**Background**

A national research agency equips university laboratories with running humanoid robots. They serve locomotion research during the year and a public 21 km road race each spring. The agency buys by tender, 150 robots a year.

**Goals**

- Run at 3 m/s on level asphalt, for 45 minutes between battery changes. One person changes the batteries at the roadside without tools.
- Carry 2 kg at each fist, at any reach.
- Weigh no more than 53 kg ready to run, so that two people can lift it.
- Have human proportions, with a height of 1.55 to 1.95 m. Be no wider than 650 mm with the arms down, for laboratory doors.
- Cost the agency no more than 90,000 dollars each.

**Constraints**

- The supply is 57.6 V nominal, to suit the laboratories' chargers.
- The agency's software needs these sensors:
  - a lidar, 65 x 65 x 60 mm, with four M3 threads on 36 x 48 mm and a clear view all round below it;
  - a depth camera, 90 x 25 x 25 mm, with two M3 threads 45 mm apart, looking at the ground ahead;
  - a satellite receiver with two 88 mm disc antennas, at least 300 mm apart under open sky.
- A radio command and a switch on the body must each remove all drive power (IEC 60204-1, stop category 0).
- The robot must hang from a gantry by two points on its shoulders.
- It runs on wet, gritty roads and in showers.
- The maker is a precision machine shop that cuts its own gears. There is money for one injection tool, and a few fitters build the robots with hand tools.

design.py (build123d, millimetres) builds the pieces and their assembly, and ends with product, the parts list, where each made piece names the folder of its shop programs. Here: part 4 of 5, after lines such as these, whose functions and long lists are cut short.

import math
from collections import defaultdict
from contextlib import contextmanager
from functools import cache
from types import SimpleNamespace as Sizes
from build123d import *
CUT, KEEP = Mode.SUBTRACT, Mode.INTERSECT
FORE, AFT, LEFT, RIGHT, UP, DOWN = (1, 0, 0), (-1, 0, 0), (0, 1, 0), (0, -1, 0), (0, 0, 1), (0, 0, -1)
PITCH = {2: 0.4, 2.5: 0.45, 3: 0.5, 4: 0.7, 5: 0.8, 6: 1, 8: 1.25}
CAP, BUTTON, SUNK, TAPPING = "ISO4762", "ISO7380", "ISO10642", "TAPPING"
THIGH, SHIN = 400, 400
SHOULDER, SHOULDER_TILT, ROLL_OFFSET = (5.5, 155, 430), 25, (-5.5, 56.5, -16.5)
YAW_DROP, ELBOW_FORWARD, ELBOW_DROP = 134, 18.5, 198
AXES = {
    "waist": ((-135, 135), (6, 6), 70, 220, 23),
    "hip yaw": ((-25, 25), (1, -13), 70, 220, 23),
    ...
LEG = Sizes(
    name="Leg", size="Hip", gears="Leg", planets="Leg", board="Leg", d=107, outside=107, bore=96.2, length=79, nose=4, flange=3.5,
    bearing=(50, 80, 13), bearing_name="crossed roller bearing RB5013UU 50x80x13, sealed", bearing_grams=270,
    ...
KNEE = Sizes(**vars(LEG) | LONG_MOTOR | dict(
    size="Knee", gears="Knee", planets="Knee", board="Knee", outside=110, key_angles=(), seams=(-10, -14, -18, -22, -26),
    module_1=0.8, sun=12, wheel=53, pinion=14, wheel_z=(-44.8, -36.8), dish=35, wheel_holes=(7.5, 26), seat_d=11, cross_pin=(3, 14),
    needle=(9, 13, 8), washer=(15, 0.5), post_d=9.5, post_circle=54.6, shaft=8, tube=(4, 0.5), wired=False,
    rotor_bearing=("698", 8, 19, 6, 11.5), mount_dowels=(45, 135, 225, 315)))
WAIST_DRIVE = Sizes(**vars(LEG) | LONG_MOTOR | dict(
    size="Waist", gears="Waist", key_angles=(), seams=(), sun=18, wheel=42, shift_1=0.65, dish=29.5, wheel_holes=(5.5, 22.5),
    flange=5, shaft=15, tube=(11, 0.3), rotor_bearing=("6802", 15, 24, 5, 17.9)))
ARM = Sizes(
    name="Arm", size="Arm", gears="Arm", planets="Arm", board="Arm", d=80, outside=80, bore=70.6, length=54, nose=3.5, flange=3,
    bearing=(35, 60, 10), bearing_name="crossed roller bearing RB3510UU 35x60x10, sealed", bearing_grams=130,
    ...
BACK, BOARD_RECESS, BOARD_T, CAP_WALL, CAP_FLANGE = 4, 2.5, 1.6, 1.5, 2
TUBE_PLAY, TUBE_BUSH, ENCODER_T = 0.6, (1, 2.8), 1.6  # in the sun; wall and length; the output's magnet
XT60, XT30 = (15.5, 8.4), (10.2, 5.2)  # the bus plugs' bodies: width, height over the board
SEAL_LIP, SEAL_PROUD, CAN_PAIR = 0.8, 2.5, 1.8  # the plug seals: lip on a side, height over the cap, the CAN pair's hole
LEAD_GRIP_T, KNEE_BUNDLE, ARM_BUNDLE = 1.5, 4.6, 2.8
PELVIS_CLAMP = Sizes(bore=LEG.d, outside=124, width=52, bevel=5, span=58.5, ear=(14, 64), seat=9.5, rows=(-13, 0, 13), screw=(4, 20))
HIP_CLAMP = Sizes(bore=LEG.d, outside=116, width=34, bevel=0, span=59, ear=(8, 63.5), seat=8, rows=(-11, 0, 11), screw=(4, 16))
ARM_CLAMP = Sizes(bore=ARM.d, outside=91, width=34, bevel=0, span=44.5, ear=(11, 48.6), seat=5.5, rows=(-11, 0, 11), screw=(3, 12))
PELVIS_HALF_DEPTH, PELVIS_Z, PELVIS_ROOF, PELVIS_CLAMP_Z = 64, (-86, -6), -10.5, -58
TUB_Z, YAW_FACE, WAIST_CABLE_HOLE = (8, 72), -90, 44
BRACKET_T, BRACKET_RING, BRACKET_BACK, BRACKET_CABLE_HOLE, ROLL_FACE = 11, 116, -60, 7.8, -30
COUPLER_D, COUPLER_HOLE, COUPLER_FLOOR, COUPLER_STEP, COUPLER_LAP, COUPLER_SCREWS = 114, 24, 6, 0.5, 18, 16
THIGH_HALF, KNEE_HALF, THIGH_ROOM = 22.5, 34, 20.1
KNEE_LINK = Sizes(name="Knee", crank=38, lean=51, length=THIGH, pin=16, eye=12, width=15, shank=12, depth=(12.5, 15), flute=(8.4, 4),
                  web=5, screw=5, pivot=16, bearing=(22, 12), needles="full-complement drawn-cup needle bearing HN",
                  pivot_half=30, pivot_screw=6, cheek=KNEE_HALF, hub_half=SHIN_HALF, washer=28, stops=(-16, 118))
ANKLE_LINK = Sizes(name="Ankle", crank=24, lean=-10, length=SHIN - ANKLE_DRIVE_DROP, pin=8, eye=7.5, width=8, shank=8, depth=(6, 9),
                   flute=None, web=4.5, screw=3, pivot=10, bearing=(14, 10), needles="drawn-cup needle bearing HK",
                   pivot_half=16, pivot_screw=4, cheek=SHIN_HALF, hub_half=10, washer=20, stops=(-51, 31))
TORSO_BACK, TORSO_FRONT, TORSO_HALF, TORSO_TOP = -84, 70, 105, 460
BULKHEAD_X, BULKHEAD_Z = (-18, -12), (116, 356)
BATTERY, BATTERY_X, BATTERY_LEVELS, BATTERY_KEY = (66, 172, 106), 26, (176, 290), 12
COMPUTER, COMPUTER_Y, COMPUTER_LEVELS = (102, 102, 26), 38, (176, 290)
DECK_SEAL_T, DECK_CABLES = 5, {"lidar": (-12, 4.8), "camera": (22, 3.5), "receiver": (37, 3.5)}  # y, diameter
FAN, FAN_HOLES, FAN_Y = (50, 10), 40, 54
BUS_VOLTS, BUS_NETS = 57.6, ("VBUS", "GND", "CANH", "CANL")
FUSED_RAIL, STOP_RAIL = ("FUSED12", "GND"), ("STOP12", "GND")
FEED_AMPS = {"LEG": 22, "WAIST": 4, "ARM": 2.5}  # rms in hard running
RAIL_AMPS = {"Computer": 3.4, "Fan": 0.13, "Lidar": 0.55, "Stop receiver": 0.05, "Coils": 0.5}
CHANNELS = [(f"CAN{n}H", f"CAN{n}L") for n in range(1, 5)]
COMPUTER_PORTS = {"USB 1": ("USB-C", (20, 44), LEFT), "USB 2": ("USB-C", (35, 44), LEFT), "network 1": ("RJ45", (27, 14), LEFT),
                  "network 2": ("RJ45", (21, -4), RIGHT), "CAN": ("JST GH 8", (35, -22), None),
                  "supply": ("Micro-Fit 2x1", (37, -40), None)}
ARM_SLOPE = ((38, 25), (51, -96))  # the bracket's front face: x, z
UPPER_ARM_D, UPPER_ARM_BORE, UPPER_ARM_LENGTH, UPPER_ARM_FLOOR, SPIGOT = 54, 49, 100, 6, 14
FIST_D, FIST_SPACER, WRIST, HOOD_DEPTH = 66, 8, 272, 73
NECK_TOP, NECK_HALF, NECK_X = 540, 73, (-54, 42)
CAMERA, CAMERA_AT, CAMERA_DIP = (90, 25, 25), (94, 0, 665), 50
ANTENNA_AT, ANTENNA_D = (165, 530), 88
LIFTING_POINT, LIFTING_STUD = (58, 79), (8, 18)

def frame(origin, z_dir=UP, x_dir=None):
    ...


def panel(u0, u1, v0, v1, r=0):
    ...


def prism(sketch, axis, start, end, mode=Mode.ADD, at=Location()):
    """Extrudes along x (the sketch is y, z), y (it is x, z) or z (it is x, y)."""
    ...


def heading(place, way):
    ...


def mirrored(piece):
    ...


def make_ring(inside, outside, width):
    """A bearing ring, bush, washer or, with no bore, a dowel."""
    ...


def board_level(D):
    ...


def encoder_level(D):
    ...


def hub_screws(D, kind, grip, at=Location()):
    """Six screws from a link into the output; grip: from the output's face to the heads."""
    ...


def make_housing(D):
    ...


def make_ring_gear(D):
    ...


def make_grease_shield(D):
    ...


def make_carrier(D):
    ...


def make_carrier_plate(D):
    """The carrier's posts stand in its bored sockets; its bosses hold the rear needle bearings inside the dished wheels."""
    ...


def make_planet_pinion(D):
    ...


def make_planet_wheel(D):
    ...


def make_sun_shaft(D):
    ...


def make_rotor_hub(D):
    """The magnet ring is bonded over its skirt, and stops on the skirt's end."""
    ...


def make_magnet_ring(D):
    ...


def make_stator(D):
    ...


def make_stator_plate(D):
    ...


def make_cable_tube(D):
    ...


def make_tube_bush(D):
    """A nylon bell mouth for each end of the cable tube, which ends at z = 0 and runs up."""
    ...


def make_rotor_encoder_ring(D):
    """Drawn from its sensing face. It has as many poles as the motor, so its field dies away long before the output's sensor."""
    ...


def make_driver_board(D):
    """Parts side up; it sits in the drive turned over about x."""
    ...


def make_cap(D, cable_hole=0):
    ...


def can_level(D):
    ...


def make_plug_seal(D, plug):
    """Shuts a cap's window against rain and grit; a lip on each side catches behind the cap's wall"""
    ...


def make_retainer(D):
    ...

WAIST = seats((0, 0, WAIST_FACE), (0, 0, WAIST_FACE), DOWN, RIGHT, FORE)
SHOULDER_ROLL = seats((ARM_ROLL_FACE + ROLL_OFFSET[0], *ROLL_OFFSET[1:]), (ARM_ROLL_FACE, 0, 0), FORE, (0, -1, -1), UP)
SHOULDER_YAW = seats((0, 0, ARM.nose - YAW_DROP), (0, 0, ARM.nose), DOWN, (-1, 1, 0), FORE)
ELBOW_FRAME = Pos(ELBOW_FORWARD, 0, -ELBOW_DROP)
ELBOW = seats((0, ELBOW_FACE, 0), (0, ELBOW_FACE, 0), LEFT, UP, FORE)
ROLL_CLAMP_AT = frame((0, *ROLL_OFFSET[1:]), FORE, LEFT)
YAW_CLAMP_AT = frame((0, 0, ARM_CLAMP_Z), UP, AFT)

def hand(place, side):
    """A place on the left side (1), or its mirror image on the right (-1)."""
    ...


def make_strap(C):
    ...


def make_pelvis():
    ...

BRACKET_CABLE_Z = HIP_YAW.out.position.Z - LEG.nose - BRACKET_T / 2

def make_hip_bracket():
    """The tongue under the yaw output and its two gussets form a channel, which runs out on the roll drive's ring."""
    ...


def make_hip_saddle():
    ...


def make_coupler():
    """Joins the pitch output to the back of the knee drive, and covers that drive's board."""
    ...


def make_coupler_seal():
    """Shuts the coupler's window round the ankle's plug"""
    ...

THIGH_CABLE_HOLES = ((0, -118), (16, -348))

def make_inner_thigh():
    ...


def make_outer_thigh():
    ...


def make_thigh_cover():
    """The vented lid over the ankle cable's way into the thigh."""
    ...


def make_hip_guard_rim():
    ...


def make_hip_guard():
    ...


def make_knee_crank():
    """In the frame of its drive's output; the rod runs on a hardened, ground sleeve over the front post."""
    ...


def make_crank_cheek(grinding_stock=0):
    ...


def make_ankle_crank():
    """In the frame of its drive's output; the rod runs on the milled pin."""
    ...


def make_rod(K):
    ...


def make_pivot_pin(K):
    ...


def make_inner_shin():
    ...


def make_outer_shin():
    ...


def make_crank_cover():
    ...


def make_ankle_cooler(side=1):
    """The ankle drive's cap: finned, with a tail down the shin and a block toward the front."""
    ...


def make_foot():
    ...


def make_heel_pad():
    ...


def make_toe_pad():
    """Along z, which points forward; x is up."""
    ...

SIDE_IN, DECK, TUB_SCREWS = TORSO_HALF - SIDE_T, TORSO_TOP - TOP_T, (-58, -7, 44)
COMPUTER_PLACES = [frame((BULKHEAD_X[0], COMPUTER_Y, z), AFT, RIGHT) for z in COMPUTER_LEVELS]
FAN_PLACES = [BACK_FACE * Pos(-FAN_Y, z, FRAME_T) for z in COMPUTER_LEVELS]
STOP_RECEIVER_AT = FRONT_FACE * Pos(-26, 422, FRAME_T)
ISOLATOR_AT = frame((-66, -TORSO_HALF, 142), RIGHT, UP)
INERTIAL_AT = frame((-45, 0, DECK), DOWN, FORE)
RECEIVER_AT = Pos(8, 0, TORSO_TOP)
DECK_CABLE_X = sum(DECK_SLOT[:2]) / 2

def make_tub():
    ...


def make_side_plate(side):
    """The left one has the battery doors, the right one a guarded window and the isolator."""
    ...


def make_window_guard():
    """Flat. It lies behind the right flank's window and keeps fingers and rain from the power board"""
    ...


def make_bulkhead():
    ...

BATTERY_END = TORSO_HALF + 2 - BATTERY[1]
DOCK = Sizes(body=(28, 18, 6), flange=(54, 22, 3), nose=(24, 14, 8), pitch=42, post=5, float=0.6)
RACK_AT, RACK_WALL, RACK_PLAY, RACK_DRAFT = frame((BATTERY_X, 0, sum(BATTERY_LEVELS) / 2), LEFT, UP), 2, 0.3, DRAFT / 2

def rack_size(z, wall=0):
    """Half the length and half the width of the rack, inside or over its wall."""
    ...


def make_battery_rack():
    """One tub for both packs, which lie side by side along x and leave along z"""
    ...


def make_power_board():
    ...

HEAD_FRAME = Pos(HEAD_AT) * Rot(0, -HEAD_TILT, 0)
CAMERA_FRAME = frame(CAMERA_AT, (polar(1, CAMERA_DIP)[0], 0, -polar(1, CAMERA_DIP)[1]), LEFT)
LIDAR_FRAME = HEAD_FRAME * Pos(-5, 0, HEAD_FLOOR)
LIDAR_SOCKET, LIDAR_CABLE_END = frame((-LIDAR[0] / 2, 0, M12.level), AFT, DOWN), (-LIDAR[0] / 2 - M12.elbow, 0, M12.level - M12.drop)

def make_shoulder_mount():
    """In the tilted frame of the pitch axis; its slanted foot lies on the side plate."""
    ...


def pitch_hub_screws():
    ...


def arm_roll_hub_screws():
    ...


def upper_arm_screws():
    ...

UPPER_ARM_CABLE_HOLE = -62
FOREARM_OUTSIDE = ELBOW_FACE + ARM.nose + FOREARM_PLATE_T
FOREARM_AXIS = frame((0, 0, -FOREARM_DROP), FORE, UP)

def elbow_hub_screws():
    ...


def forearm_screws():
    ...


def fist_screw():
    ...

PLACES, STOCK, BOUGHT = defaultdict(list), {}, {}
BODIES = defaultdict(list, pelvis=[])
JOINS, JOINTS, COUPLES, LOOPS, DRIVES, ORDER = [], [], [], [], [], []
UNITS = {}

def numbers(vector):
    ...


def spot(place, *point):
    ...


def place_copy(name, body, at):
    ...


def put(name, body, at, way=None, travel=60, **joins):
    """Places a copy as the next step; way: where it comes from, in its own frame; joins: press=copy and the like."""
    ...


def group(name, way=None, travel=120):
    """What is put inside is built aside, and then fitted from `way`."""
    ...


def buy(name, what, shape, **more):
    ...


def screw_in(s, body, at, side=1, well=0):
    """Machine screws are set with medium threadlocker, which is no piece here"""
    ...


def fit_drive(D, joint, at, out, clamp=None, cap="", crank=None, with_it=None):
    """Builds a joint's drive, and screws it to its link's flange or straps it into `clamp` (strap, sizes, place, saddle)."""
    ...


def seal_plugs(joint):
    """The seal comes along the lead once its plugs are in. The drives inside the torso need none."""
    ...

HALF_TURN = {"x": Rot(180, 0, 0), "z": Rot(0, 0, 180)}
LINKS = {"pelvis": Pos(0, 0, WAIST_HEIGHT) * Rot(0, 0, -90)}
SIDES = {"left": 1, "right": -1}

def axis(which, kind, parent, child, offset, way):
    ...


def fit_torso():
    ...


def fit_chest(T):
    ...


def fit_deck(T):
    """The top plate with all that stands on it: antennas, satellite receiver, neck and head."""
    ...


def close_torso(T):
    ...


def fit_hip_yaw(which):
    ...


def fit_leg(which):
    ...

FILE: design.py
def fit_arm(which):
    side, Which = SIDES[which], which.capitalize()
    yoke, shoulder, upper, fore = (f"{which} {n}" for n in ("yoke", "shoulder", "upper arm", "forearm"))
    h, outward, Y = lambda place: hand(place, side), (0, side, 0), LINKS[yoke]
    cradle = put("Shoulder yoke", yoke, Y if side > 0 else Y * HALF_TURN["z"], LEFT)
    screw_in(pitch_hub_screws(), yoke, Y, side)
    S = axis(which, "shoulder roll", yoke, shoulder, Pos(ROLL_OFFSET) * Rot(-SHOULDER_TILT, 0, 0), FORE)
    roll = fit_drive(ARM, f"{which} shoulder roll", Y * h(SHOULDER_ROLL.case), S * h(SHOULDER_ROLL.out),
                     ("Arm strap", ARM_CLAMP, Y * h(ROLL_CLAMP_AT), cradle))
    bracket = put("Arm bracket", shoulder, S, FORE)
    screw_in(arm_roll_hub_screws(), shoulder, S)
    U = axis(which, "shoulder yaw", shoulder, upper, Pos(0, 0, -YAW_DROP), UP)
    fit_drive(ARM, f"{which} shoulder yaw", S * h(SHOULDER_YAW.case), U * h(SHOULDER_YAW.out),
              ("Arm strap", ARM_CLAMP, S * YAW_CLAMP_AT, bracket))
    put("Upper arm", upper, U, DOWN)
    screw_in(hub_screws(ARM, CAP, UPPER_ARM_FLOOR, SHOULDER_YAW.out), upper, U)
    F = axis(which, "elbow", upper, fore, ELBOW_FRAME, LEFT)
    with group(f"{which} elbow", heading(U, DOWN), 30):
        put(f"{Which} elbow housing", upper, U * ELBOW_FRAME)
        fit_drive(ARM, f"{which} elbow", U * ELBOW_FRAME * h(ELBOW.case), F * h(ELBOW.out))
    screw_in(upper_arm_screws(), upper, U)
    plate = put(f"{Which} forearm plate", fore, F, outward)
    screw_in(elbow_hub_screws(), fore, F, side)
    wrist = F * FOREARM_AXIS * Pos(0, 0, WRIST + 2)
    with group(fore, heading(F, FORE), 90):
        plug = put("Wrist plug", fore, wrist, UP, glue=put(f"{Which} forearm", fore, F * FOREARM_AXIS))
        spacer = buy("Fist spacer", "steel spacer sleeve 6.4x8x10", make_ring(6.4, FIST_SPACER, fist_screw().grip),
                     material="mild steel S235", finish="zinc steel")
        put("Fist", fore, wrist, UP, press=put(spacer, fore, wrist, UP), glue=plug)
        screw_in(fist_screw(), fore, wrist)
    screw_in(forearm_screws(), fore, F, side)
    for joint in list(AXES)[7:]:
        seal_plugs(f"{which} {joint}")
    put("Elbow guard", fore, F * h(frame((4, FOREARM_OUTSIDE, 4), LEFT, (1, 0, 1))), UP, glue=plate)
    put(f"{Which} shoulder hood", yoke, Y * Pos(0, side * ROLL_OFFSET[1], ROLL_OFFSET[2]), AFT, 80, glue=roll.strap)
    top, low = (Vector(x, 0, z) for x, z in ARM_SLOPE)
    along = (low - top).normalized()
    put("Shoulder guard", shoulder, S * frame(top + along * 46, along.cross(Vector(LEFT)), along), UP, glue=bracket)


def build_robot():
    torso = fit_torso()
    fit_chest(torso)
    for which in SIDES:
        fit_hip_yaw(which)
    for which in SIDES:
        fit_leg(which)
    fit_deck(torso)
    close_torso(torso)
    for which in SIDES:
        fit_arm(which)
    wire_robot()


FLIGHT = {kind: row[1] for kind, row in AXES.items()}
PASSING = {"waist": (0, 0), "hip yaw": (0, 0), "hip roll": (-9, 5), "hip pitch": (-22, -38), "knee": (42, 105), "ankle": (-20, 5),
           "shoulder pitch": (5, 5), "shoulder roll": (18, -18), "shoulder yaw": (-5, 5), "elbow": (-25, -25)}


def stride(angles, leading):
    move = {"waist": SIDES[leading] * angles["waist"][0] - FLIGHT["waist"][0]}
    for kind in list(AXES)[1:]:
        for k, which in enumerate(SIDES):
            sense = SIDES[leading] if kind.endswith(("yaw", "roll")) else 1
            move[f"{which} {kind}"] = sense * angles[kind][which != leading] - FLIGHT[kind][k]
    return {"move": move, "seconds": 0.75}


# ================================================================ wiring
# Rails: 57.6 V from two 16S packs, each by 2 x AWG12, an XT90, a 40 A fuse and a contactor; together 17 A in a race, 55 A at most.
#   Blade fuses guard each leg (30 A MAXI, 4000 A2s, XT60), the waist (30 A) and each arm (7.5 A, XT30), and the knee's board each ankle
#   (10 A, AWG18). A leg's drivers share 22 A rms and 90 A for 0.2 s, an arm's 2.5 A and 20 A. A brick gives 12 V to each computer by a
#   5 A fuse, and by a 2 A fuse to fans and lidar: 7.6 A in all. Stop receiver, coils and supervisor have a 12 V 1 A rail of their own.
# Stop: the isolator and the stop receiver's contact lie in series with both coils; either cuts all drives. No brakes.
#   The power board's supervisor precharges the bus, joins both packs or neither, and has the packs switch off if a contact welds.
#   What the drives feed back when the packs can't take it, a chopper on that board burns from 73 V.
# Motors: each stator's phases and thermistor are soldered to its own driver board, which also carries both encoders and makes 3.3 V.
#   Bus and CAN go from driver to driver through the hollow shafts: hip yaw, roll, pitch, knee, ankle; shoulder pitch, roll, yaw, elbow.
# Sensors: camera, lidar and satellite receiver go to the upper computer; the inertial unit and four CAN channels to the lower.
HARNESSES = []
HEAVY, MEDIUM, LIGHT, SIGNAL = (f"AWG{n} PTFE flex" for n in (12, 18, 20, 26))
# In the shafts that turn far, each pole is two loose thin wires, held at both ends. Degrees a metre each way over the whole range, asked
# and borne: waist 1450 of 1645, hip pitch 1770 of 1910, shoulder pitch 2690 of 3440
FEED_PAIR, KNEE_PAIR, ARM_PAIR = (dict(gauge=f"{size} PTFE flex", strands=2) for size in ("1.5 mm2", "1 mm2", "AWG24"))
LEG_BUNDLE, BOTH_LEGS, BRAID = 5.2, 7.4, 0.6
TIE_MOUNT = (12, 3.2)
CUT_LENGTHS = {  # a lead that is named without its side is alike on both
    "Camera cable": [290, 82, 130], "Lidar cable": [105, 82, 65, 95, 85],
    "Receiver cable": [45, 140], "Inertial cable": [135, 80], "Network cable": [90],
    "Antenna cable 1": [110], "Antenna cable 2": [110], "Computer supply 1": [90, 115], "Fan lead 1": [195], "Computer supply 2": [80],
    "Fan lead 2": [100], "CAN lead": [75], "Isolator lead": [85, 47], "Stop lead": [165, 155],
    "Leg feeds": [195, 25, 45, 60, 21, 40, 90, 58, 25, 45, 75, 21, 40, 90, 58], "Waist feed": [27, 40, 26, 50, 75],
    "Pack lead 1": [26, 45, 110], "Pack lead 2": [26, 45, 110],
    "hip roll lead": [14, 33, 145, 24, 45, 58], "hip pitch lead": [14, 33, 85, 29, 48, 150], "knee lead": [13, 37, 17, 40, 92, 80],
    "Left ankle lead": [31, 45, 27, 40, 175, 80, 145, 70, 125], "Right ankle lead": [21, 34, 27, 42, 105, 80, 145, 70, 125],
    "Left arm feed": [26, 28, 14, 26, 80, 80, 70], "Right arm feed": [22, 33, 14, 28, 55, 70],
    "shoulder roll lead": [10, 25, 61, 13, 26, 95], "shoulder yaw lead": [9, 25, 61, 22, 35, 245], "elbow lead": [9, 25, 165, 31, 46, 115],
}


def make_tie_mount():
    side, height = TIE_MOUNT
    with BuildPart() as mount:
        prism(panel(-side / 2, side / 2, -side / 2, side / 2, 1.5), "z", 0, 1)
        prism(panel(-3.5, 3.5, -2.5, 2.5), "z", 0, height)
        prism(panel(-1.7, 1.7, 1, height - 1), "y", -3, 3, CUT)
    return mount.part


def body_of(copy):
    return next(body for body, members in BODIES.items() if copy in members)


def fit_after(host, name, at, how):
    """Adds a small part to the order right after the piece that bears it."""
    copy = place_copy(name, body_of(host), at)
    JOINS.append([copy, host, how])
    benches = [ORDER]
    for steps in benches:
        benches += [s["steps"] for s in steps if "steps" in s]
        for k, s in enumerate(steps):
            if host in s.get("put", ()):
                steps.insert(k + 1, {"put": [copy], "from": numbers(heading(at, UP)), "travel": 8})
                return copy


def tie(host, link, point, normal, along, bundle):
    at = link * frame(point, normal, along)
    if "Tie mount" not in STOCK:
        buy("Tie mount", "adhesive cable tie mount 12x12", make_tie_mount(), material="PA6", finish="black plastic")
    return {"tie": fit_after(host, "Tie mount", at, "glue"), "at": spot(at, 0, 0, TIE_MOUNT[1] + bundle / 2 + 0.1),
            "along": numbers(heading(at, FORE))}


def grommet(host, link, point, along, hole, bundle):
    at = link * frame(point, along)
    name = buy(f"Grommet {hole:g}", f"rubber cable bush {bundle:g}x{hole:g}x4", make_ring(bundle, hole, 4),
               material="rubber EPDM", finish="black rubber")
    return {"by": fit_after(host, name, at * Pos(0, 0, -2), "press"), **breakout(link, point, along)}


def breakout(link, point, along):
    return {"at": spot(link, *point), "along": numbers(heading(link, along).normalized())}


def socket(joint, ref, **more):
    return {"board": UNITS[joint].board, "ref": ref, "fitted_in_place": True, **more}


def power(ref):
    return {"board": "Power board-1", "ref": ref,
            "keyed": "by size and pin count; like plugs within reach of each other carry the same supply"}


def terminal(on, by, link, point, out, row, **more):
    return {"on": on, "by": by, "at": spot(link, *point),
            **{k: numbers(heading(link, v)) for k, v in dict(out=out, row=row, **more).items()}}


def port(computer, name):
    by, at, leaves = COMPUTER_PORTS[name]
    return terminal(f"Computer-{computer}", by, LINKS["torso"] * COMPUTER_PLACES[computer - 1], (*at, COMPUTER[2] + 1), UP, FORE,
                    **({"exit": leaves} if leaves else {}))


def bus(gauge, amps, a="a", b="b", feed="VBUS", channel=None, nets=BUS_NETS, strands=1):
    """Supply and CAN pair; feed, channel: their names at the first end. An XT plug's pin 1 is its minus."""
    first = (feed, "GND", *(nets[2:] if channel is None else CHANNELS[channel]))
    share = round(amps / strands, 2)
    cores = ((".2", strands, f"{gauge} red", share), (".1", strands, f"{gauge} black", share), ("_can.1", 1, f"{SIGNAL} yellow", 0.05),
             ("_can.2", 1, f"{SIGNAL} green", 0.05))
    return [[net if net == name else f"{name}>{net}", a + pin, b + pin, *core]
            for name, net, (pin, count, *core) in zip(first, nets, cores) for _ in range(count)]


def leads(gauge, amps, *nets):
    colours = ("red", "black", "white", "blue")
    return [[net, f"a.{pin}", f"b.{pin}", f"{gauge} {colours[pin - 1]}", amps] for pin, net in enumerate(nets, 1)]


def harness(name, after, ends, *runs, **conductors):
    """Each run: its cover, then ends by name, holds and points in turn."""
    holds, laid, lengths = {}, [], iter(CUT_LENGTHS.get(name) or CUT_LENGTHS[name.split(" ", 1)[1]])
    for cover, *stations in runs:
        via = []
        for station in stations:
            if isinstance(station, dict):
                if station not in holds.values():
                    holds[f"h{len(holds) + 1}"] = station
                station = next(k for k, hold in holds.items() if hold == station)
            via += [station, None] if isinstance(station, str) else [station]
        laid.append({"via": [next(lengths) if v is None else v for v in via[:-1]], **({"cover": cover} if cover else {})})
    HARNESSES.append({"name": name, "after": after, "ends": ends, "holds": holds, "runs": laid, **conductors})


def pair(name, after, a, b, *runs, **conductors):
    harness(name, after, {"a": a, "b": b}, *runs, **conductors)


def through_seal(end):
    """The CAN pair's way through the seal of a drive's outer socket."""
    unit = next((u for u in UNITS.values() if u.sealed and (u.board, "J1") == (end["board"], end["ref"])), None)
    if not unit:
        return []
    D = unit.D
    outside = COUPLER_D / 2 if D is KNEE else D.cap_d / 2 + SEAL_PROUD
    return [spot(unit.at, outside + x, D.can_y, can_level(D)) for x in (-4, 1)]


def bus_harness(name, after, ends, *runs, **conductors):
    """At the last point or hold before each power plug the CAN pair branches off to a small plug beside it."""
    plugs = [key for key, end in ends.items() if "board" in end]
    small = {f"{key}_can": {**ends[key], "ref": f"J{int(ends[key]['ref'][1:]) + (20 if 'Power' in ends[key]['board'] else 3)}"}
             for key in plugs}
    branched = []
    for cover, *stations in runs:
        for _ in range(2):
            end, point, beyond = stations[:3]
            if end in plugs:
                fork = point
                if not isinstance(point, dict):
                    fork = breakout(Location(), point, Vector(beyond["at"] if isinstance(beyond, dict) else beyond) - Vector(point))
                    fork["body"] = body_of(ends[end]["board"])
                branched += [(None, end, fork), ("twisted", f"{end}_can", *through_seal(ends[end]), fork)]
                stations[:2] = [fork]
            stations.reverse()
        branched.append((cover, *stations))
    harness(name, after, ends | small, *branched, **conductors)


def bus_lead(name, after, a, b, *runs, **conductors):
    bus_harness(name, after, {"a": a, "b": b}, *runs, **conductors)


def ready_made(kind, d, amps=0.1):
    return [{"kind": kind, "d": d, "from": "a", "to": "b", "amps": amps}]


def led(link, side, *points):
    return [spot(link, x, side * y, z) for x, y, z in points]


def hollow_shaft(joint):
    unit = UNITS[joint]
    return [spot(unit.at, 0, 0, z) for z in (encoder_level(unit.D), -unit.D.length / 2, -10)]


def gripped_shaft(joint):
    """The same way for a lead that is held in the board's slot."""
    unit = UNITS[joint]
    face = board_level(unit.D) - BOARD_T
    grip = fit_after(unit.board, f"{unit.D.name} lead grip", unit.at * Pos(0, 0, face + LEAD_GRIP_T) * HALF_TURN["x"], "press")
    return [{"by": grip, **breakout(unit.at, (0, 0, face + LEAD_GRIP_T / 2), UP)}, *hollow_shaft(joint)[1:]]


def output_bush(joint, bundle):
    unit = UNITS[joint]
    return grommet(unit.carrier, unit.at, (0, 0, unit.D.nose - unit.D.mouth[1] + TUBE_BUSH[1] + 2.2), UP, unit.D.mouth[0], bundle)


def wire_leg(which):
    side, Which, n = SIDES[which], which.capitalize(), 1 + (which == "right")
    A, B, T, S = (LINKS[f"{which} {link}"] for link in ("hip bracket", "hip", "thigh", "shin"))
    yaw, roll, pitch, knee, ankle = (f"{which} {joint}" for joint in list(AXES)[1:6])
    thigh = f"{Which} inner thigh-1"
    bus_lead(f"{Which} hip roll lead", UNITS[yaw].board, socket(yaw, "J2"), socket(roll, "J1", after=f"@{roll} drive"),
             (None, "a", *hollow_shaft(yaw), *led(A, side, (-12, 0, BRACKET_CABLE_Z)),
              out := grommet(f"Hip bracket-{n}", A, (BRACKET_BACK + 2, 0, BRACKET_CABLE_Z), AFT, BRACKET_CABLE_HOLE, LEG_BUNDLE)),
             ("braid", out, *led(A, side, (-88, 0, 79), (-113, 0, 80)), "b"), wires=bus(HEAVY, 21))
    bus_lead(f"{Which} hip pitch lead", UNITS[roll].board, socket(roll, "J2"), socket(pitch, "J1", after=f"Hip strap-{n}"),
             (None, "a", *hollow_shaft(roll), out := output_bush(roll, LEG_BUNDLE)),
             ("braid", out, *led(B, side, (-58, -9, 0), (-58, -30, -2), (-52, -47, -30), (-37, -61, -66), (-14, -69, -81)), "b"),
             wires=bus(HEAVY, 20))
    # It is threaded from the hip's board. A loop in the coupler lets its other plugs be fitted, and pulled, with the leg held off
    loop = [spot(UNITS[knee].at, *p) for p in ((1, -1, -100), (10, -10, -97), (23, -10, -97), (29, 2, -97), (22, 12, -97),
                                               (12, 11, -97), (5, 6, -96))]
    floor = grommet(f"Coupler-{n}", UNITS[pitch].at, (0, 0, LEG.nose + 2), UP, COUPLER_HOLE, KNEE_BUNDLE)
    bus_lead(f"{Which} knee lead", UNITS[pitch].board, socket(pitch, "J2"), socket(knee, "J2"),
             (None, "a", *gripped_shaft(pitch), floor, *loop, "b"), wires=bus(amps=16, **KNEE_PAIR))
    slack = ((0, -108, -84), (0, -104, -112), (0, -76, -116), (0, -54, -90)) if side > 0 else ((0, -104, -72), (0, -75, -64))
    covered = tie(thigh, T, (0, -side * THIGH_HALF, -90), (0, -side, 0), DOWN, 3.8)
    inside = [tie(thigh, T, (-4, -side * THIGH_ROOM, z), (0, side, 0), DOWN, 3.8) for z in (-160, -300)]
    x, z = THIGH_CABLE_HOLES[1]
    bus_lead(f"{Which} ankle lead", f"@{which} inner shin", socket(knee, "J1"), socket(ankle, "J1"),
             ("braid", "a", *led(T, side, *slack, (0, -42, -60), (0, -28, -72)), covered,
              *led(T, side, (0, -21, -118)), *inside,
              *led(T, side, (10, -15, -338)), grommet(thigh, T, (x, side * (2 - KNEE_HALF), z), (0, -side, 0), 10, 3.8),
              *led(T, side, (10, -52, -368), (0, -64, -THIGH)), *led(S, side, (0, -70, -50)), "b"), wires=bus(MEDIUM, 3.2, feed="ANKLE"))


def wire_arm(which):
    side, Which, n = SIDES[which], which.capitalize(), 1 + (which == "right")
    T, (Y, S, U) = LINKS["torso"], (LINKS[f"{which} {link}"] for link in ("yoke", "shoulder", "upper arm"))
    pitch, roll, yaw, elbow = (f"{which} {joint}" for joint in list(AXES)[6:])
    across = led(T, side, (-56, 68, 332), (-46, 88, 340)) if side < 0 else [
        spot(T, -50, -36, 354), tie("Bulkhead-1", T, (sum(BULKHEAD_X) / 2, 30, BULKHEAD_Z[1]), UP, LEFT, 2.8), spot(T, -24, 62, 358),
        spot(T, -37, 84, 351)]
    bus_lead(f"{Which} arm feed", "@chest", power(f"J{5 + n}"), socket(pitch, "J1"),
             ("twisted", "a", *across, tie(f"{Which} side plate-1", T, (-39.5, side * SIDE_IN, 364), (0, -side, 0), UP, 2.8),
              *led(T, side, (-48, 90, 410), (-42, 92, 429)), "b"), wires=bus(LIGHT, FEED_AMPS["ARM"], feed=f"{which.upper()}_ARM", channel=1 + n))
    bus_lead(f"{Which} shoulder roll lead", UNITS[pitch].board, socket(pitch, "J2"), socket(roll, "J1", after=UNITS[roll].strap),
             (None, "a", *gripped_shaft(pitch), out := output_bush(pitch, ARM_BUNDLE)),
             ("braid", out, *led(Y, side, (0, 9, 0), (-9, 16.8, 0), (-22, 15, 0), (-38, 11, -15), (-42, 10, -42), (-40, 19, -53)), "b"),
             wires=bus(amps=1.5, **ARM_PAIR))
    bus_lead(f"{Which} shoulder yaw lead", UNITS[roll].board, socket(roll, "J2"), socket(yaw, "J1", after=UNITS[yaw].strap),
             (None, "a", *gripped_shaft(roll), out := output_bush(roll, ARM_BUNDLE)),
             ("braid", out, *led(S, side, (31, 0, 0), (38, 0, -10), (39, 0, -50), (50, 0, -68), (62, 22, -76), (33, 54, -80), (-10, 60, -80),
                                 (-40, 46, -75)), "b"), wires=bus(LIGHT, 1))
    bus_lead(f"{Which} elbow lead", UNITS[yaw].board, socket(yaw, "J2"), socket(elbow, "J1", after=f"@{elbow}"),
             (None, "a", *gripped_shaft(yaw), *led(U, side, (0, 0, -14), (10, 0, -40), (0, 0, -62)),
              out := grommet(f"Upper arm-{n}", U, (1.5 - UPPER_ARM_D / 2, 0, UPPER_ARM_CABLE_HOLE), AFT, 10, 3.8)),
             ("braid", out, *led(U, side, (-42, -10, -72), (-26, -33, -104), (10, -37, -128)), "b"), wires=bus(LIGHT, 0.5))

def wire_torso():
    T, P = LINKS["torso"], LINKS["pelvis"]
    at = lambda *points: led(T, 1, *points)
    top = tie("Waist drive cap-1", T, (-31, 0, WAIST.case.position.Z - board_level(WAIST_DRIVE) + LEG.cap_h), UP, FORE, BOTH_LEGS)
    fork = tie("Pelvis-1", P, (-36, 0, PELVIS_ROOF), DOWN, AFT, BOTH_LEGS)
    runs = [(None, top, *at((-8, 0, 111)), *hollow_shaft("waist"), spot(P, -5, 0, -12), fork)]
    for (which, side), y in zip(SIDES.items(), (-32, -49)):
        runs += [(None, which, *at((-70, y + 6, 136), (-62, y / 4, 122)), top),
                 ("braid", fork, *led(P, side, (-50, 6, -28), (-60, 12, -46), (-72, 24, -47)),
                  tie("Pelvis-1", P, (-PELVIS_HALF_DEPTH, side * 46, -40), AFT, (0, side, 0.5), LEG_BUNDLE + BRAID),
                  *led(P, side, (-80, 72, -24), (-78, 87, -6)), f"{which}_hip")]
    ends = {"left": {**power("J3"), "after": "@chest"}, "right": {**power("J4"), "after": "@chest"},
            **{f"{w}_hip": socket(f"{w} hip yaw", "J1", after=UNITS[f"{w} hip yaw"].strap) for w in SIDES}}
    bus_harness("Leg feeds", "@waist", ends, *runs,
                wires=[wire for k, w in enumerate(SIDES)
                       for wire in bus(amps=FEED_AMPS["LEG"], a=w, b=f"{w}_hip", feed=f"{w.upper()}_LEG", channel=k, **FEED_PAIR)])
    bus_lead("Waist feed", "@waist", {**power("J5"), "after": "@chest"}, socket("waist", "J1"),
             ("twisted", "a", *at((-70, -68, 130), (-48, -76, 108), (-12, -79, 105)), "b"),
             wires=bus(HEAVY, FEED_AMPS["WAIST"], feed="WAIST", channel=2))
    for n, z in enumerate(BATTERY_LEVELS, 1):
        dock = terminal(f"Battery dock-{n}", "solder", T, (BATTERY_X, BATTERY_END - DOCK.body[2], z), RIGHT, UP)
        cores = bus(HEAVY, 27.5, strands=2, feed=f"BAT{3 - n}", nets=(f"BAT{3 - n}", "GND", *CHANNELS[3]))
        bus_lead(f"Pack lead {n}", "@chest", power(f"J{3 - n}"), {**dock, "pitch": 7},
                 (None, "a", *at((-70, -86, z), (-52, -89, z), (-15, -88.5, z), (14, -88, z)), "b"),
                 wires=[[net, a, f"b.{pin}", *core] for pin, (net, a, _, *core) in enumerate(cores, 1)])
        way = at((-60, -20, 290), (-68, -4, 262)) if n == 2 else [
            spot(T, -52, -24, 262), tie("Computer-1", T, (-34, COMPUTER_Y - 43, 208), RIGHT, DOWN, 2.8),
            *at((-40, -11, 150), (-66, -8, 132))]
        pair(f"Computer supply {n}", "@chest", power(f"J{7 + n}"), port(n, "supply"), ("twisted", "a", *way, "b"),
             wires=leads(MEDIUM, RAIL_AMPS["Computer"], f"COMPUTER{n}", "GND"))
        fan = terminal(f"Fan-{n}", "lead", T * FAN_PLACES[n - 1], (FAN[0] / 2, 12, -7), FORE, LEFT)
        pair(f"Fan lead {n}", "Back frame-1", power(f"J{10 + n}"), fan,
             ("twisted", "a", *at((-62, -28, 297 + 10 * n), (-79, -22 + 6 * n, z + 24), (-80, 14, z + 12)), "b"),
             wires=leads(SIGNAL, RAIL_AMPS["Fan"], *FUSED_RAIL))
    pair("CAN lead", "@chest", power("J10"), port(1, "CAN"), ("twisted", "a", *at((-52, -26, 178), (-64, -10, 160)), "b"),
         wires=[[net, f"a.{pin}", f"b.{pin}", f"{SIGNAL} {'yellow' if pin % 2 else 'green'}", 0.05] for pin,
                net in enumerate(sum(CHANNELS, ()), 1)])
    pair("Isolator lead", "Isolator-1", {**power("J15"), "fitted_in_place": True},
         terminal("Isolator-1", "lead", T * ISOLATOR_AT, (-27, 0, 16), AFT, LEFT),
         ("sleeve", "a", *at((-46, -78, 150), (-50, -84, 112)), grommet("Right side plate-1", T, (-50, 1 - TORSO_HALF, 97), RIGHT, 10, 3.8),
          *at((-56, -120, 92)), "b"), wires=leads("AWG22 PTFE flex", RAIL_AMPS["Coils"], STOP_RAIL[0], "LOOP"))
    on_rack = tie("Battery rack-1", T * RACK_AT * Pos(rack_size(-10, RACK_WALL)[0], 0, -10) * Rot(0, RACK_DRAFT, 0), (0, 0, 0), FORE,
                  (0, 1, 1), 2.6)
    pair("Stop lead", "Stop receiver-1", power("J14"), terminal("Stop receiver-1", "lead", T * STOP_RECEIVER_AT, (26, 0, 16), FORE, LEFT),
         ("sleeve", "a", *at((-44, -75, 326), (-34, -85, 358), (-14, -85, 363), (0, -62, 360)), on_rack,
          *at((52, 28, 385), (72, 34, 410), (94, 24, 414)), "b"), wires=leads(SIGNAL, RAIL_AMPS["Coils"], *STOP_RAIL, "LOOP", "COIL"))


def wire_sensors():
    T, H = LINKS["torso"], LINKS["torso"] * HEAD_FRAME
    at, head = lambda *points: led(T, 1, *points), lambda *points: led(H, 1, *points)
    nape = lambda y, d: tie("Neck-1", T, (NECK_X[0], y, NECK_TOP - 6), AFT, DOWN, d)
    slot = lambda cable: {"by": "Deck seal-1", "after": "Deck seal-1",
                          **breakout(T, (DECK_CABLE_X, DECK_CABLES[cable][0], TORSO_TOP - DECK_SEAL_T / 2), DOWN)}
    plugged = lambda end: {**end, "after": "@deck"}
    pair("Camera cable", "Lidar bridge-1", terminal("Depth camera-1", "USB-C", T * CAMERA_FRAME, (36, 0, -CAMERA[2]), DOWN, LEFT, exit=AFT),
         plugged(port(2, "USB 1")), (None, "a", *head((46, 4, 38), (22, 0, 50), (-20, 10, 49), (-48, 20, 32), (-52, 22, 0)),
                                     *at((-42, 22, 590)),
                                     nape(*DECK_CABLES["camera"]), slot("camera"), *at((-60, 19, 390)), "b"),
         cables=ready_made("USB cable", 3.5, 0.7))
    # The Mid-360's socket has its supply on pins 1 and 9, ground on 2 and 3, and Ethernet on 4 to 7
    ends = {"lidar": {**terminal("Lidar-1", "M12 12", T * LIDAR_FRAME, LIDAR_CABLE_END, DOWN, LEFT), "drawn": "Lidar plug-1"},
            "data": {**plugged(port(2, "network 1")), "fitted_in_place": True}, "supply": plugged(power("J13"))}
    fork = breakout(T, (-68, -12, 395), DOWN)
    harness("Lidar cable", "@lidar", ends,
            (None, "lidar", *at((-44, -6, 590)), nape(*DECK_CABLES["lidar"]), slot("lidar"), fork),
            (None, fork, *at((-64, 6, 360)), "data"), ("twisted", fork, *at((-52, -22, 340)), "supply"),
            wires=[[net, f"supply.{k}", f"lidar.{pin}", f"{SIGNAL} {colour}", RAIL_AMPS["Lidar"] / 2]
                   for k, net, colour, pins in zip((1, 2), FUSED_RAIL, ("red", "black"), ((1, 9), (2, 3))) for pin in pins],
            cables=[{"kind": "slim Cat6 cable", "d": 3.6, "from": "lidar", "to": "data", "amps": 0.1}])
    pair("Receiver cable", "@deck", terminal("Satellite receiver-1", "USB-C", T * RECEIVER_AT, (-38, 36, 30), AFT, LEFT), port(2, "USB 2"),
         (None, "a", slot("receiver"), *at((-52, 24, 410), (-53, 2, 370)), "b"), cables=ready_made("USB cable", 3.5, 0.4))
    pair("Inertial cable", "@deck", terminal("Inertial unit-1", "USB-C", T * INERTIAL_AT, (0, 6, 14), UP, FORE), port(1, "USB 2"),
         (None, "a", *at((-42, -9, 380)), tie("Computer-2", T, (-34, COMPUTER_Y - 43, 290), RIGHT, DOWN, 3.5), *at((-48, -9, 256)), "b"),
         cables=ready_made("USB cable", 3.5))
    pair("Network cable", "@chest", port(1, "network 1"), port(2, "network 2"), (None, "a", *at((-66, 14, 235)), "b"),
         cables=ready_made("slim Cat6 cable", 3.6))
    for n, side in enumerate(SIDES.values(), 1):
        pair(f"Antenna cable {n}", "@deck", terminal(f"Antenna-{n}", "SMA", T, (-20, side * 150, ANTENNA_AT[1]), DOWN, FORE),
             terminal("Satellite receiver-1", "SMA", T * RECEIVER_AT, (-28, side * 46, 28), (0, side, 0), FORE),
             (None, "a", *led(T, side, (-20, 136, 496), (-20, 95, 488)), "b"), cables=ready_made("RG316 coax", 2.5, 0.03))


def wire_robot():
    wire_torso()
    wire_sensors()
    for which in SIDES:
        wire_leg(which)
        wire_arm(which)


# ================================================================ made pieces
HARD_ALUMINIUM, ALUMINIUM = "aluminium 7075-T6", "aluminium 6061-T6"
GEAR_STEEL, ALLOY_STEEL = "case-hardening steel 16MnCr5", "alloy steel 42CrMo4"
BLACK, GREY, BRIGHT = "black anodised", "grey anodised", "aluminium"


def made(name, material, finish, folder=None):
    return name, {"folder": folder or name.lower().replace(" ", "_"), "material": material, "finish": finish}


MADE = dict([
    made("Pelvis", HARD_ALUMINIUM, BLACK),
    made("Tub", ALUMINIUM, BLACK),
    made("Hip drive housing", HARD_ALUMINIUM, BLACK),
    made("Leg ring gear", GEAR_STEEL, "steel"),
    made("Leg grease shield", "aluminium 5052-H32", "aluminium"),
    made("Arm grease shield", "aluminium 5052-H32", "aluminium"),
    made("Leg plug seal", "silicone", "black rubber"),
    made("Arm plug seal", "silicone", "black rubber"),
    made("Coupler seal", "silicone", "black rubber"),
    made("Leg lead grip", "rubber EPDM", "black rubber"),
    made("Arm lead grip", "rubber EPDM", "black rubber"),
    made("Leg carrier", HARD_ALUMINIUM, "aluminium"),
    made("Hip cable tube", "stainless steel 304", "stainless steel"),
    made("Leg planet pinion", GEAR_STEEL, "steel"),
    made("Leg planet wheel", GEAR_STEEL, "steel"),
    made("Leg carrier plate", HARD_ALUMINIUM, "aluminium"),
    made("Hip tube bush", "PA6", "white plastic"),
    made("Hip stator plate", HARD_ALUMINIUM, BLACK),
    made("Hip sun shaft", GEAR_STEEL, "steel"),
    made("Hip rotor hub", HARD_ALUMINIUM, "aluminium"),
    made("Leg driver board", "FR4", "green plastic"),
    made("Waist drive housing", HARD_ALUMINIUM, BLACK),
    made("Waist carrier", HARD_ALUMINIUM, "aluminium"),
    made("Waist cable tube", "stainless steel 304", "stainless steel"),
    made("Waist tube bush", "PA6", "white plastic"),
    made("Waist planet wheel", GEAR_STEEL, "steel"),
    made("Waist stator plate", HARD_ALUMINIUM, BLACK),
    made("Waist sun shaft", GEAR_STEEL, "steel"),
    made("Waist rotor hub", HARD_ALUMINIUM, "aluminium"),
    made("Waist drive cap", ALUMINIUM, BLACK),
    made("Right side plate", ALUMINIUM, BLACK),
    made("Shoulder mount", HARD_ALUMINIUM, BLACK),
    made("Arm drive housing", HARD_ALUMINIUM, BLACK),
    made("Arm ring gear", GEAR_STEEL, "steel"),
    made("Arm carrier", HARD_ALUMINIUM, "aluminium"),
    made("Arm cable tube", "stainless steel 304", "stainless steel"),
    made("Arm planet pinion", GEAR_STEEL, "steel"),
    made("Arm planet wheel", GEAR_STEEL, "steel"),
    made("Arm carrier plate", HARD_ALUMINIUM, "aluminium"),
    made("Arm tube bush", "PA6", "white plastic"),
    made("Arm stator plate", HARD_ALUMINIUM, BLACK),
    made("Arm sun shaft", GEAR_STEEL, "steel"),
    made("Arm rotor hub", HARD_ALUMINIUM, "aluminium"),
    made("Arm driver board", "FR4", "green plastic"),
    made("Arm drive cap", ALUMINIUM, BLACK),
    made("Bulkhead", ALUMINIUM, BLACK),
    made("Power board", "FR4", "green plastic"),
    made("Battery rack", "PC-ABS V0", "black plastic"),
    made("Left side plate", ALUMINIUM, BLACK),
    made("Leg drive cap", ALUMINIUM, BLACK),
    made("Leg bearing retainer", HARD_ALUMINIUM, BRIGHT),
    made("Pelvis clamp", HARD_ALUMINIUM, BLACK),
    made("Hip bracket", HARD_ALUMINIUM, BLACK),
    made("Hip saddle", HARD_ALUMINIUM, BLACK),
    made("Hip pitch drive housing", HARD_ALUMINIUM, GREY, "hip_drive_housing"),
    made("Coupler", HARD_ALUMINIUM, BRIGHT),
    made("Left inner thigh", HARD_ALUMINIUM, BLACK),
    made("Knee drive housing", HARD_ALUMINIUM, GREY),
    made("Knee carrier", HARD_ALUMINIUM, "aluminium"),
    made("Knee planet pinion", GEAR_STEEL, "steel"),
    made("Knee planet wheel", GEAR_STEEL, "steel"),
    made("Knee carrier plate", HARD_ALUMINIUM, "aluminium"),
    made("Knee driver board", "FR4", "green plastic"),
    made("Knee cable tube", "stainless steel 304", "stainless steel"),
    made("Knee stator plate", HARD_ALUMINIUM, BLACK),
    made("Knee sun shaft", GEAR_STEEL, "steel"),
    made("Knee rotor hub", HARD_ALUMINIUM, "aluminium"),
    made("Hip strap", HARD_ALUMINIUM, BLACK),
    made("Knee crank", ALLOY_STEEL, "blackened steel"),
    made("Crank cheek", ALLOY_STEEL, "blackened steel"),
    made("Knee pin", "hardened shaft steel", "steel"),
    made("Left inner shin", HARD_ALUMINIUM, BLACK),
    made("Left ankle cooler", ALUMINIUM, BRIGHT),
    made("Knee rod", ALLOY_STEEL, "blackened steel"),
    made("Ankle crank", ALLOY_STEEL, "blackened steel"),
    made("Ankle pin", "hardened shaft steel", "steel"),
    made("Foot", HARD_ALUMINIUM, GREY),
    made("Ankle rod", ALLOY_STEEL, "blackened steel"),
    made("Heel pad", "rubber NR", "#c3d84a rubber"),
    made("Toe pad", "rubber NR", "black rubber"),
    made("Left outer shin", HARD_ALUMINIUM, BLACK),
    made("Crank cover", ALUMINIUM, BLACK),
    made("Left outer thigh", HARD_ALUMINIUM, BLACK),
    made("Left thigh cover", "PA12", "black plastic"),
    made("Hip guard rim", "foam", "#262626 foam"),
    made("Hip guard", "foam", "#262626 foam"),
    made("Right inner thigh", HARD_ALUMINIUM, BLACK),
    made("Right inner shin", HARD_ALUMINIUM, BLACK),
    made("Right ankle cooler", ALUMINIUM, BRIGHT),
    made("Right outer shin", HARD_ALUMINIUM, BLACK),
    made("Right outer thigh", HARD_ALUMINIUM, BLACK),
    made("Right thigh cover", "PA12", "black plastic"),
    made("Top plate", ALUMINIUM, BLACK),
    made("Deck seal", "rubber EPDM", "black rubber"),
    made("Window guard", "ABS", "black plastic"),
    made("Lifting point", "steel C45", "blackened steel"),
    made("Antenna bracket", ALUMINIUM, BLACK),
    made("Head loop", "PA12", "black plastic"),
    made("Lidar bridge", "PA12", "black plastic"),
    made("Head cap", "PA12", "#3c3d42 plastic"),
    made("Neck", ALUMINIUM, BLACK),
    made("Chest frame", "aluminium 5052-H32", BRIGHT),
    made("Vented cover", "ABS", "black plastic"),
    made("Back frame", "aluminium 5052-H32", BLACK, "chest_frame"),
    made("Chest guard", "foam", "#262626 foam"),
    made("Bib", "PET", "#2f55b4 plastic"),
    made("Flank guard", "foam", "#262626 foam"),
    made("Shoulder yoke", HARD_ALUMINIUM, BLACK),
    made("Arm bearing retainer", HARD_ALUMINIUM, BLACK),
    made("Arm strap", HARD_ALUMINIUM, BLACK),
    made("Arm bracket", HARD_ALUMINIUM, BLACK),
    made("Upper arm", HARD_ALUMINIUM, BLACK),
    made("Left elbow housing", HARD_ALUMINIUM, BLACK),
    made("Left forearm plate", HARD_ALUMINIUM, BLACK),
    made("Left forearm", ALUMINIUM, BLACK),
    made("Wrist plug", ALUMINIUM, BLACK),
    made("Fist", "rubber NR", "black rubber"),
    made("Elbow guard", "foam", "#262626 foam"),
    made("Left shoulder hood", "foam", "#262626 foam"),
    made("Shoulder guard", "foam", "#262626 foam"),
    made("Right elbow housing", HARD_ALUMINIUM, BLACK),
    made("Right forearm plate", HARD_ALUMINIUM, BLACK),
    made("Right forearm", ALUMINIUM, BLACK),
    made("Right shoulder hood", "foam", "#262626 foam"),
])
LIFTING_THREAD = {"d": LIFTING_STUD[0], "pitch": PITCH[LIFTING_STUD[0]], "from": [0, 0, -4], "to": [0, 0, -LIFTING_STUD[1]]}
MADE["Lifting point"]["threads"] = [{"male": True, **LIFTING_THREAD}]


def copies(name, piece=None):
    return [at * (STOCK[name] if piece is None else piece) for at in PLACES[name]]


if __name__ == "__main__":
    build_robot()
    assembly = Compound(children=[
        *copies("Pelvis", make_pelvis()),  # Pelvis
        *copies("Tub", make_tub()),  # Tub
        *copies("Waist drive housing", make_housing(WAIST_DRIVE)),  # Waist drive housing
        *copies("Leg ring gear", make_ring_gear(LEG)),  # Leg ring gear
        *copies("Dowel 3x20"),  # Dowel 3x20
        *copies("Dowel 6x12"),  # Dowel 6x12
        *copies("Leg grease shield", make_grease_shield(LEG)),  # Leg grease shield
        *copies("Waist carrier", make_carrier(WAIST_DRIVE)),  # Waist carrier
        *copies("Leg planet needle bearing"),  # Leg planet needle bearing
        *copies("Leg planet washer"),  # Leg planet washer
        *copies("Waist cable tube", make_cable_tube(WAIST_DRIVE)),  # Waist cable tube
        *copies("Waist tube bush", make_tube_bush(WAIST_DRIVE)),  # Waist tube bush
        *copies("Dowel 6x16"),  # Dowel 6x16
        *copies("Leg output bearing inner ring"),  # Leg output bearing inner ring
        *copies("Leg output bearing outer ring"),  # Leg output bearing outer ring
        *copies("Leg planet pinion", make_planet_pinion(LEG)),  # Leg planet pinion
        *copies("Coiled pin 3x12"),  # Coiled pin 3x12
        *copies("Waist planet wheel", make_planet_wheel(WAIST_DRIVE)),  # Waist planet wheel
        *copies("Leg carrier plate", make_carrier_plate(LEG)),  # Leg carrier plate
        *copies("Countersunk screw M4x12"),  # Countersunk screw M4x12
        *copies("Waist stator plate", make_stator_plate(WAIST_DRIVE)),  # Waist stator plate
        *copies("Bearing 6802 inner ring"),  # Bearing 6802 inner ring
        *copies("Bearing 6802 outer ring"),  # Bearing 6802 outer ring
        *copies("Snap ring 24"),  # Snap ring 24
        *copies("Waist stator", make_stator(WAIST_DRIVE)),  # Waist stator
        *copies("Waist sun shaft", make_sun_shaft(WAIST_DRIVE)),  # Waist sun shaft
        *copies("Waist rotor hub", make_rotor_hub(WAIST_DRIVE)),  # Waist rotor hub
        *copies("Waist magnet ring", make_magnet_ring(WAIST_DRIVE)),  # Waist magnet ring
        *copies("Waist rotor encoder ring", make_rotor_encoder_ring(WAIST_DRIVE)),  # Waist rotor encoder ring
        *copies("Waist output encoder ring"),  # Waist output encoder ring
        *copies("Thermal pad"),  # Thermal pad
        *copies("Leg driver board", make_driver_board(LEG)),  # Leg driver board
        *copies("Button screw M2.5x6"),  # Button screw M2.5x6
        *copies("Waist drive cap", make_cap(WAIST_DRIVE, WAIST_CABLE_HOLE)),  # Waist drive cap
        *copies("Cap screw M3x12"),  # Cap screw M3x12
        *copies("Cap screw M5x20"),  # Cap screw M5x20
        *copies("Right side plate", make_side_plate(-1)),  # Right side plate
        *copies("Window guard", make_window_guard()),  # Window guard
        *copies("Tapping screw 2.9x6.5"),  # Tapping screw 2.9x6.5
        *copies("Shoulder mount", make_shoulder_mount()),  # Shoulder mount
        *copies("Cap screw M4x16"),  # Cap screw M4x16
        *copies("Arm drive housing", make_housing(ARM)),  # Arm drive housing
        *copies("Arm ring gear", make_ring_gear(ARM)),  # Arm ring gear
        *copies("Dowel 3x12"),  # Dowel 3x12
        *copies("Arm grease shield", make_grease_shield(ARM)),  # Arm grease shield
        *copies("Arm carrier", make_carrier(ARM)),  # Arm carrier
        *copies("Arm planet needle bearing"),  # Arm planet needle bearing
        *copies("Arm planet washer"),  # Arm planet washer
        *copies("Arm cable tube", make_cable_tube(ARM)),  # Arm cable tube
        *copies("Arm tube bush", make_tube_bush(ARM)),  # Arm tube bush
        *copies("Dowel 2.5x8"),  # Dowel 2.5x8
        *copies("Arm output bearing inner ring"),  # Arm output bearing inner ring
        *copies("Arm output bearing outer ring"),  # Arm output bearing outer ring
        *copies("Arm planet pinion", make_planet_pinion(ARM)),  # Arm planet pinion
        *copies("Coiled pin 2x8"),  # Coiled pin 2x8
        *copies("Arm planet wheel", make_planet_wheel(ARM)),  # Arm planet wheel
        *copies("Arm carrier plate", make_carrier_plate(ARM)),  # Arm carrier plate
        *copies("Countersunk screw M3x8"),  # Countersunk screw M3x8
        *copies("Arm stator plate", make_stator_plate(ARM)),  # Arm stator plate
        *copies("Bearing 688 inner ring"),  # Bearing 688 inner ring
        *copies("Bearing 688 outer ring"),  # Bearing 688 outer ring
        *copies("Snap ring 16"),  # Snap ring 16
        *copies("Arm stator", make_stator(ARM)),  # Arm stator
        *copies("Arm sun shaft", make_sun_shaft(ARM)),  # Arm sun shaft
        *copies("Arm rotor hub", make_rotor_hub(ARM)),  # Arm rotor hub
        *copies("Arm magnet ring", make_magnet_ring(ARM)),  # Arm magnet ring
        *copies("Arm rotor encoder ring", make_rotor_encoder_ring(ARM)),  # Arm rotor encoder ring
        *copies("Arm output encoder ring"),  # Arm output encoder ring
        *copies("Arm driver board", make_driver_board(ARM)),  # Arm driver board
        *copies("Arm drive cap", make_cap(ARM)),  # Arm drive cap
        *copies("Arm plug seal", make_plug_seal(ARM, XT30)),  # Arm plug seal
        *copies("Cap screw M2.5x12"),  # Cap screw M2.5x12
        *copies("Bulkhead", make_bulkhead()),  # Bulkhead
        *copies("Power board", make_power_board()),  # Power board
        *copies("Converter"),  # Converter
        *copies("Converter sink"),  # Converter sink
        *copies("Contactor"),  # Contactor
        *copies("Cap screw M3x8"),  # Cap screw M3x8
        *copies("Computer"),  # Computer
        *copies("Battery rack", make_battery_rack()),  # Battery rack
        *copies("Battery dock"),  # Battery dock
        *copies("Dock washer"),  # Dock washer
        *copies("Button screw M3x5"),  # Button screw M3x5
        *copies("Left side plate", make_side_plate(1)),  # Left side plate
        *copies("Countersunk screw M3x16"),  # Countersunk screw M3x16
        *copies("Tapping screw 2.9x16"),  # Tapping screw 2.9x16
        *copies("Dowel 6x8"),  # Dowel 6x8
        *copies("Hip drive housing", make_housing(LEG)),  # Hip drive housing
        *copies("Leg carrier", make_carrier(LEG)),  # Leg carrier
        *copies("Hip cable tube", make_cable_tube(LEG)),  # Hip cable tube
        *copies("Hip tube bush", make_tube_bush(LEG)),  # Hip tube bush
        *copies("Leg planet wheel", make_planet_wheel(LEG)),  # Leg planet wheel
        *copies("Hip stator plate", make_stator_plate(LEG)),  # Hip stator plate
        *copies("Bearing 6901 inner ring"),  # Bearing 6901 inner ring
        *copies("Bearing 6901 outer ring"),  # Bearing 6901 outer ring
        *copies("Hip stator", make_stator(LEG)),  # Hip stator
        *copies("Hip sun shaft", make_sun_shaft(LEG)),  # Hip sun shaft
        *copies("Hip rotor hub", make_rotor_hub(LEG)),  # Hip rotor hub
        *copies("Hip magnet ring", make_magnet_ring(LEG)),  # Hip magnet ring
        *copies("Leg rotor encoder ring", make_rotor_encoder_ring(LEG)),  # Leg rotor encoder ring
        *copies("Leg output encoder ring"),  # Leg output encoder ring
        *copies("Leg bearing retainer", make_retainer(LEG)),  # Leg bearing retainer
        *copies("Leg drive cap", make_cap(LEG)),  # Leg drive cap
        *copies("Leg plug seal", make_plug_seal(LEG, XT60)),  # Leg plug seal
        *copies("Pelvis clamp", make_strap(PELVIS_CLAMP)),  # Pelvis clamp
        *copies("Cap screw M4x20"),  # Cap screw M4x20
        *copies("Hip bracket", make_hip_bracket()),  # Hip bracket
        *copies("Button screw M5x20"),  # Button screw M5x20
        *copies("Hip saddle", make_hip_saddle()),  # Hip saddle
        *copies("Cap screw M5x14"),  # Cap screw M5x14
        *copies("Hip pitch drive housing", make_housing(LEG)),  # Hip pitch drive housing
        *copies("Coupler", make_coupler()),  # Coupler
        *copies("Coupler seal", make_coupler_seal()),  # Coupler seal
        *copies("Dowel 3x16"),  # Dowel 3x16
        *copies("Countersunk screw M5x14"),  # Countersunk screw M5x14
        *copies("Left inner thigh", make_inner_thigh()),  # Left inner thigh
        *copies("Knee drive housing", make_housing(KNEE)),  # Knee drive housing
        *copies("Knee carrier", make_carrier(KNEE)),  # Knee carrier
        *copies("Knee planet needle bearing"),  # Knee planet needle bearing
        *copies("Knee planet washer"),  # Knee planet washer
        *copies("Knee cable tube", make_cable_tube(KNEE)),  # Knee cable tube
        *copies("Knee planet pinion", make_planet_pinion(KNEE)),  # Knee planet pinion
        *copies("Coiled pin 3x14"),  # Coiled pin 3x14
        *copies("Knee planet wheel", make_planet_wheel(KNEE)),  # Knee planet wheel
        *copies("Knee carrier plate", make_carrier_plate(KNEE)),  # Knee carrier plate
        *copies("Knee stator plate", make_stator_plate(KNEE)),  # Knee stator plate
        *copies("Bearing 698 inner ring"),  # Bearing 698 inner ring
        *copies("Bearing 698 outer ring"),  # Bearing 698 outer ring
        *copies("Snap ring 19"),  # Snap ring 19
        *copies("Knee stator", make_stator(KNEE)),  # Knee stator
        *copies("Knee sun shaft", make_sun_shaft(KNEE)),  # Knee sun shaft
        *copies("Knee rotor hub", make_rotor_hub(KNEE)),  # Knee rotor hub
        *copies("Knee magnet ring", make_magnet_ring(KNEE)),  # Knee magnet ring
        *copies("Knee rotor encoder ring", make_rotor_encoder_ring(KNEE)),  # Knee rotor encoder ring
        *copies("Knee output encoder ring"),  # Knee output encoder ring
        *copies("Knee driver board", make_driver_board(KNEE)),  # Knee driver board
        *copies("Cap screw M3x10"),  # Cap screw M3x10
        *copies("Countersunk screw M4x8"),  # Countersunk screw M4x8
        *copies("Hip strap", make_strap(HIP_CLAMP)),  # Hip strap
        *copies("Knee crank", make_knee_crank()),  # Knee crank
        *copies("Crank sleeve"),  # Crank sleeve
        *copies("Knee pin", make_pivot_pin(KNEE_LINK)),  # Knee pin
        *copies("Knee thrust washer"),  # Knee thrust washer
        *copies("Left inner shin", make_inner_shin()),  # Left inner shin
        *copies("Knee needle bearing"),  # Knee needle bearing
        *copies("Dowel 16x32"),  # Dowel 16x32
        *copies("Left ankle cooler", make_ankle_cooler()),  # Left ankle cooler
        *copies("Knee rod", make_rod(KNEE_LINK)),  # Knee rod
        *copies("Knee rod bush"),  # Knee rod bush
        *copies("Crank cheek", make_crank_cheek()),  # Crank cheek
        *copies("Knee rod washer"),  # Knee rod washer
        *copies("Button screw M5x10"),  # Button screw M5x10
        *copies("Ankle crank", make_ankle_crank()),  # Ankle crank
        *copies("Ankle pin", make_pivot_pin(ANKLE_LINK)),  # Ankle pin
        *copies("Ankle thrust washer"),  # Ankle thrust washer
        *copies("Foot", make_foot()),  # Foot
        *copies("Ankle needle bearing"),  # Ankle needle bearing
        *copies("Ankle rod", make_rod(ANKLE_LINK)),  # Ankle rod
        *copies("Ankle rod bush"),  # Ankle rod bush
        *copies("Dowel 8x20"),  # Dowel 8x20
        *copies("Heel pad", make_heel_pad()),  # Heel pad
        *copies("Toe pad", make_toe_pad()),  # Toe pad
        *copies("Ankle rod washer"),  # Ankle rod washer
        *copies("Button screw M3x8"),  # Button screw M3x8
        *copies("Left outer shin", make_outer_shin()),  # Left outer shin
        *copies("Button screw M4x10"),  # Button screw M4x10
        *copies("Crank cover", make_crank_cover()),  # Crank cover
        *copies("Left outer thigh", make_outer_thigh()),  # Left outer thigh
        *copies("Crank bush"),  # Crank bush
        *copies("Button screw M6x16"),  # Button screw M6x16
        *copies("Left thigh cover", make_thigh_cover()),  # Left thigh cover
        *copies("Hip guard rim", make_hip_guard_rim()),  # Hip guard rim
        *copies("Hip guard", make_hip_guard()),  # Hip guard
        *copies("Right inner thigh", mirrored(make_inner_thigh())),  # Right inner thigh
        *copies("Right inner shin", mirrored(make_inner_shin())),  # Right inner shin
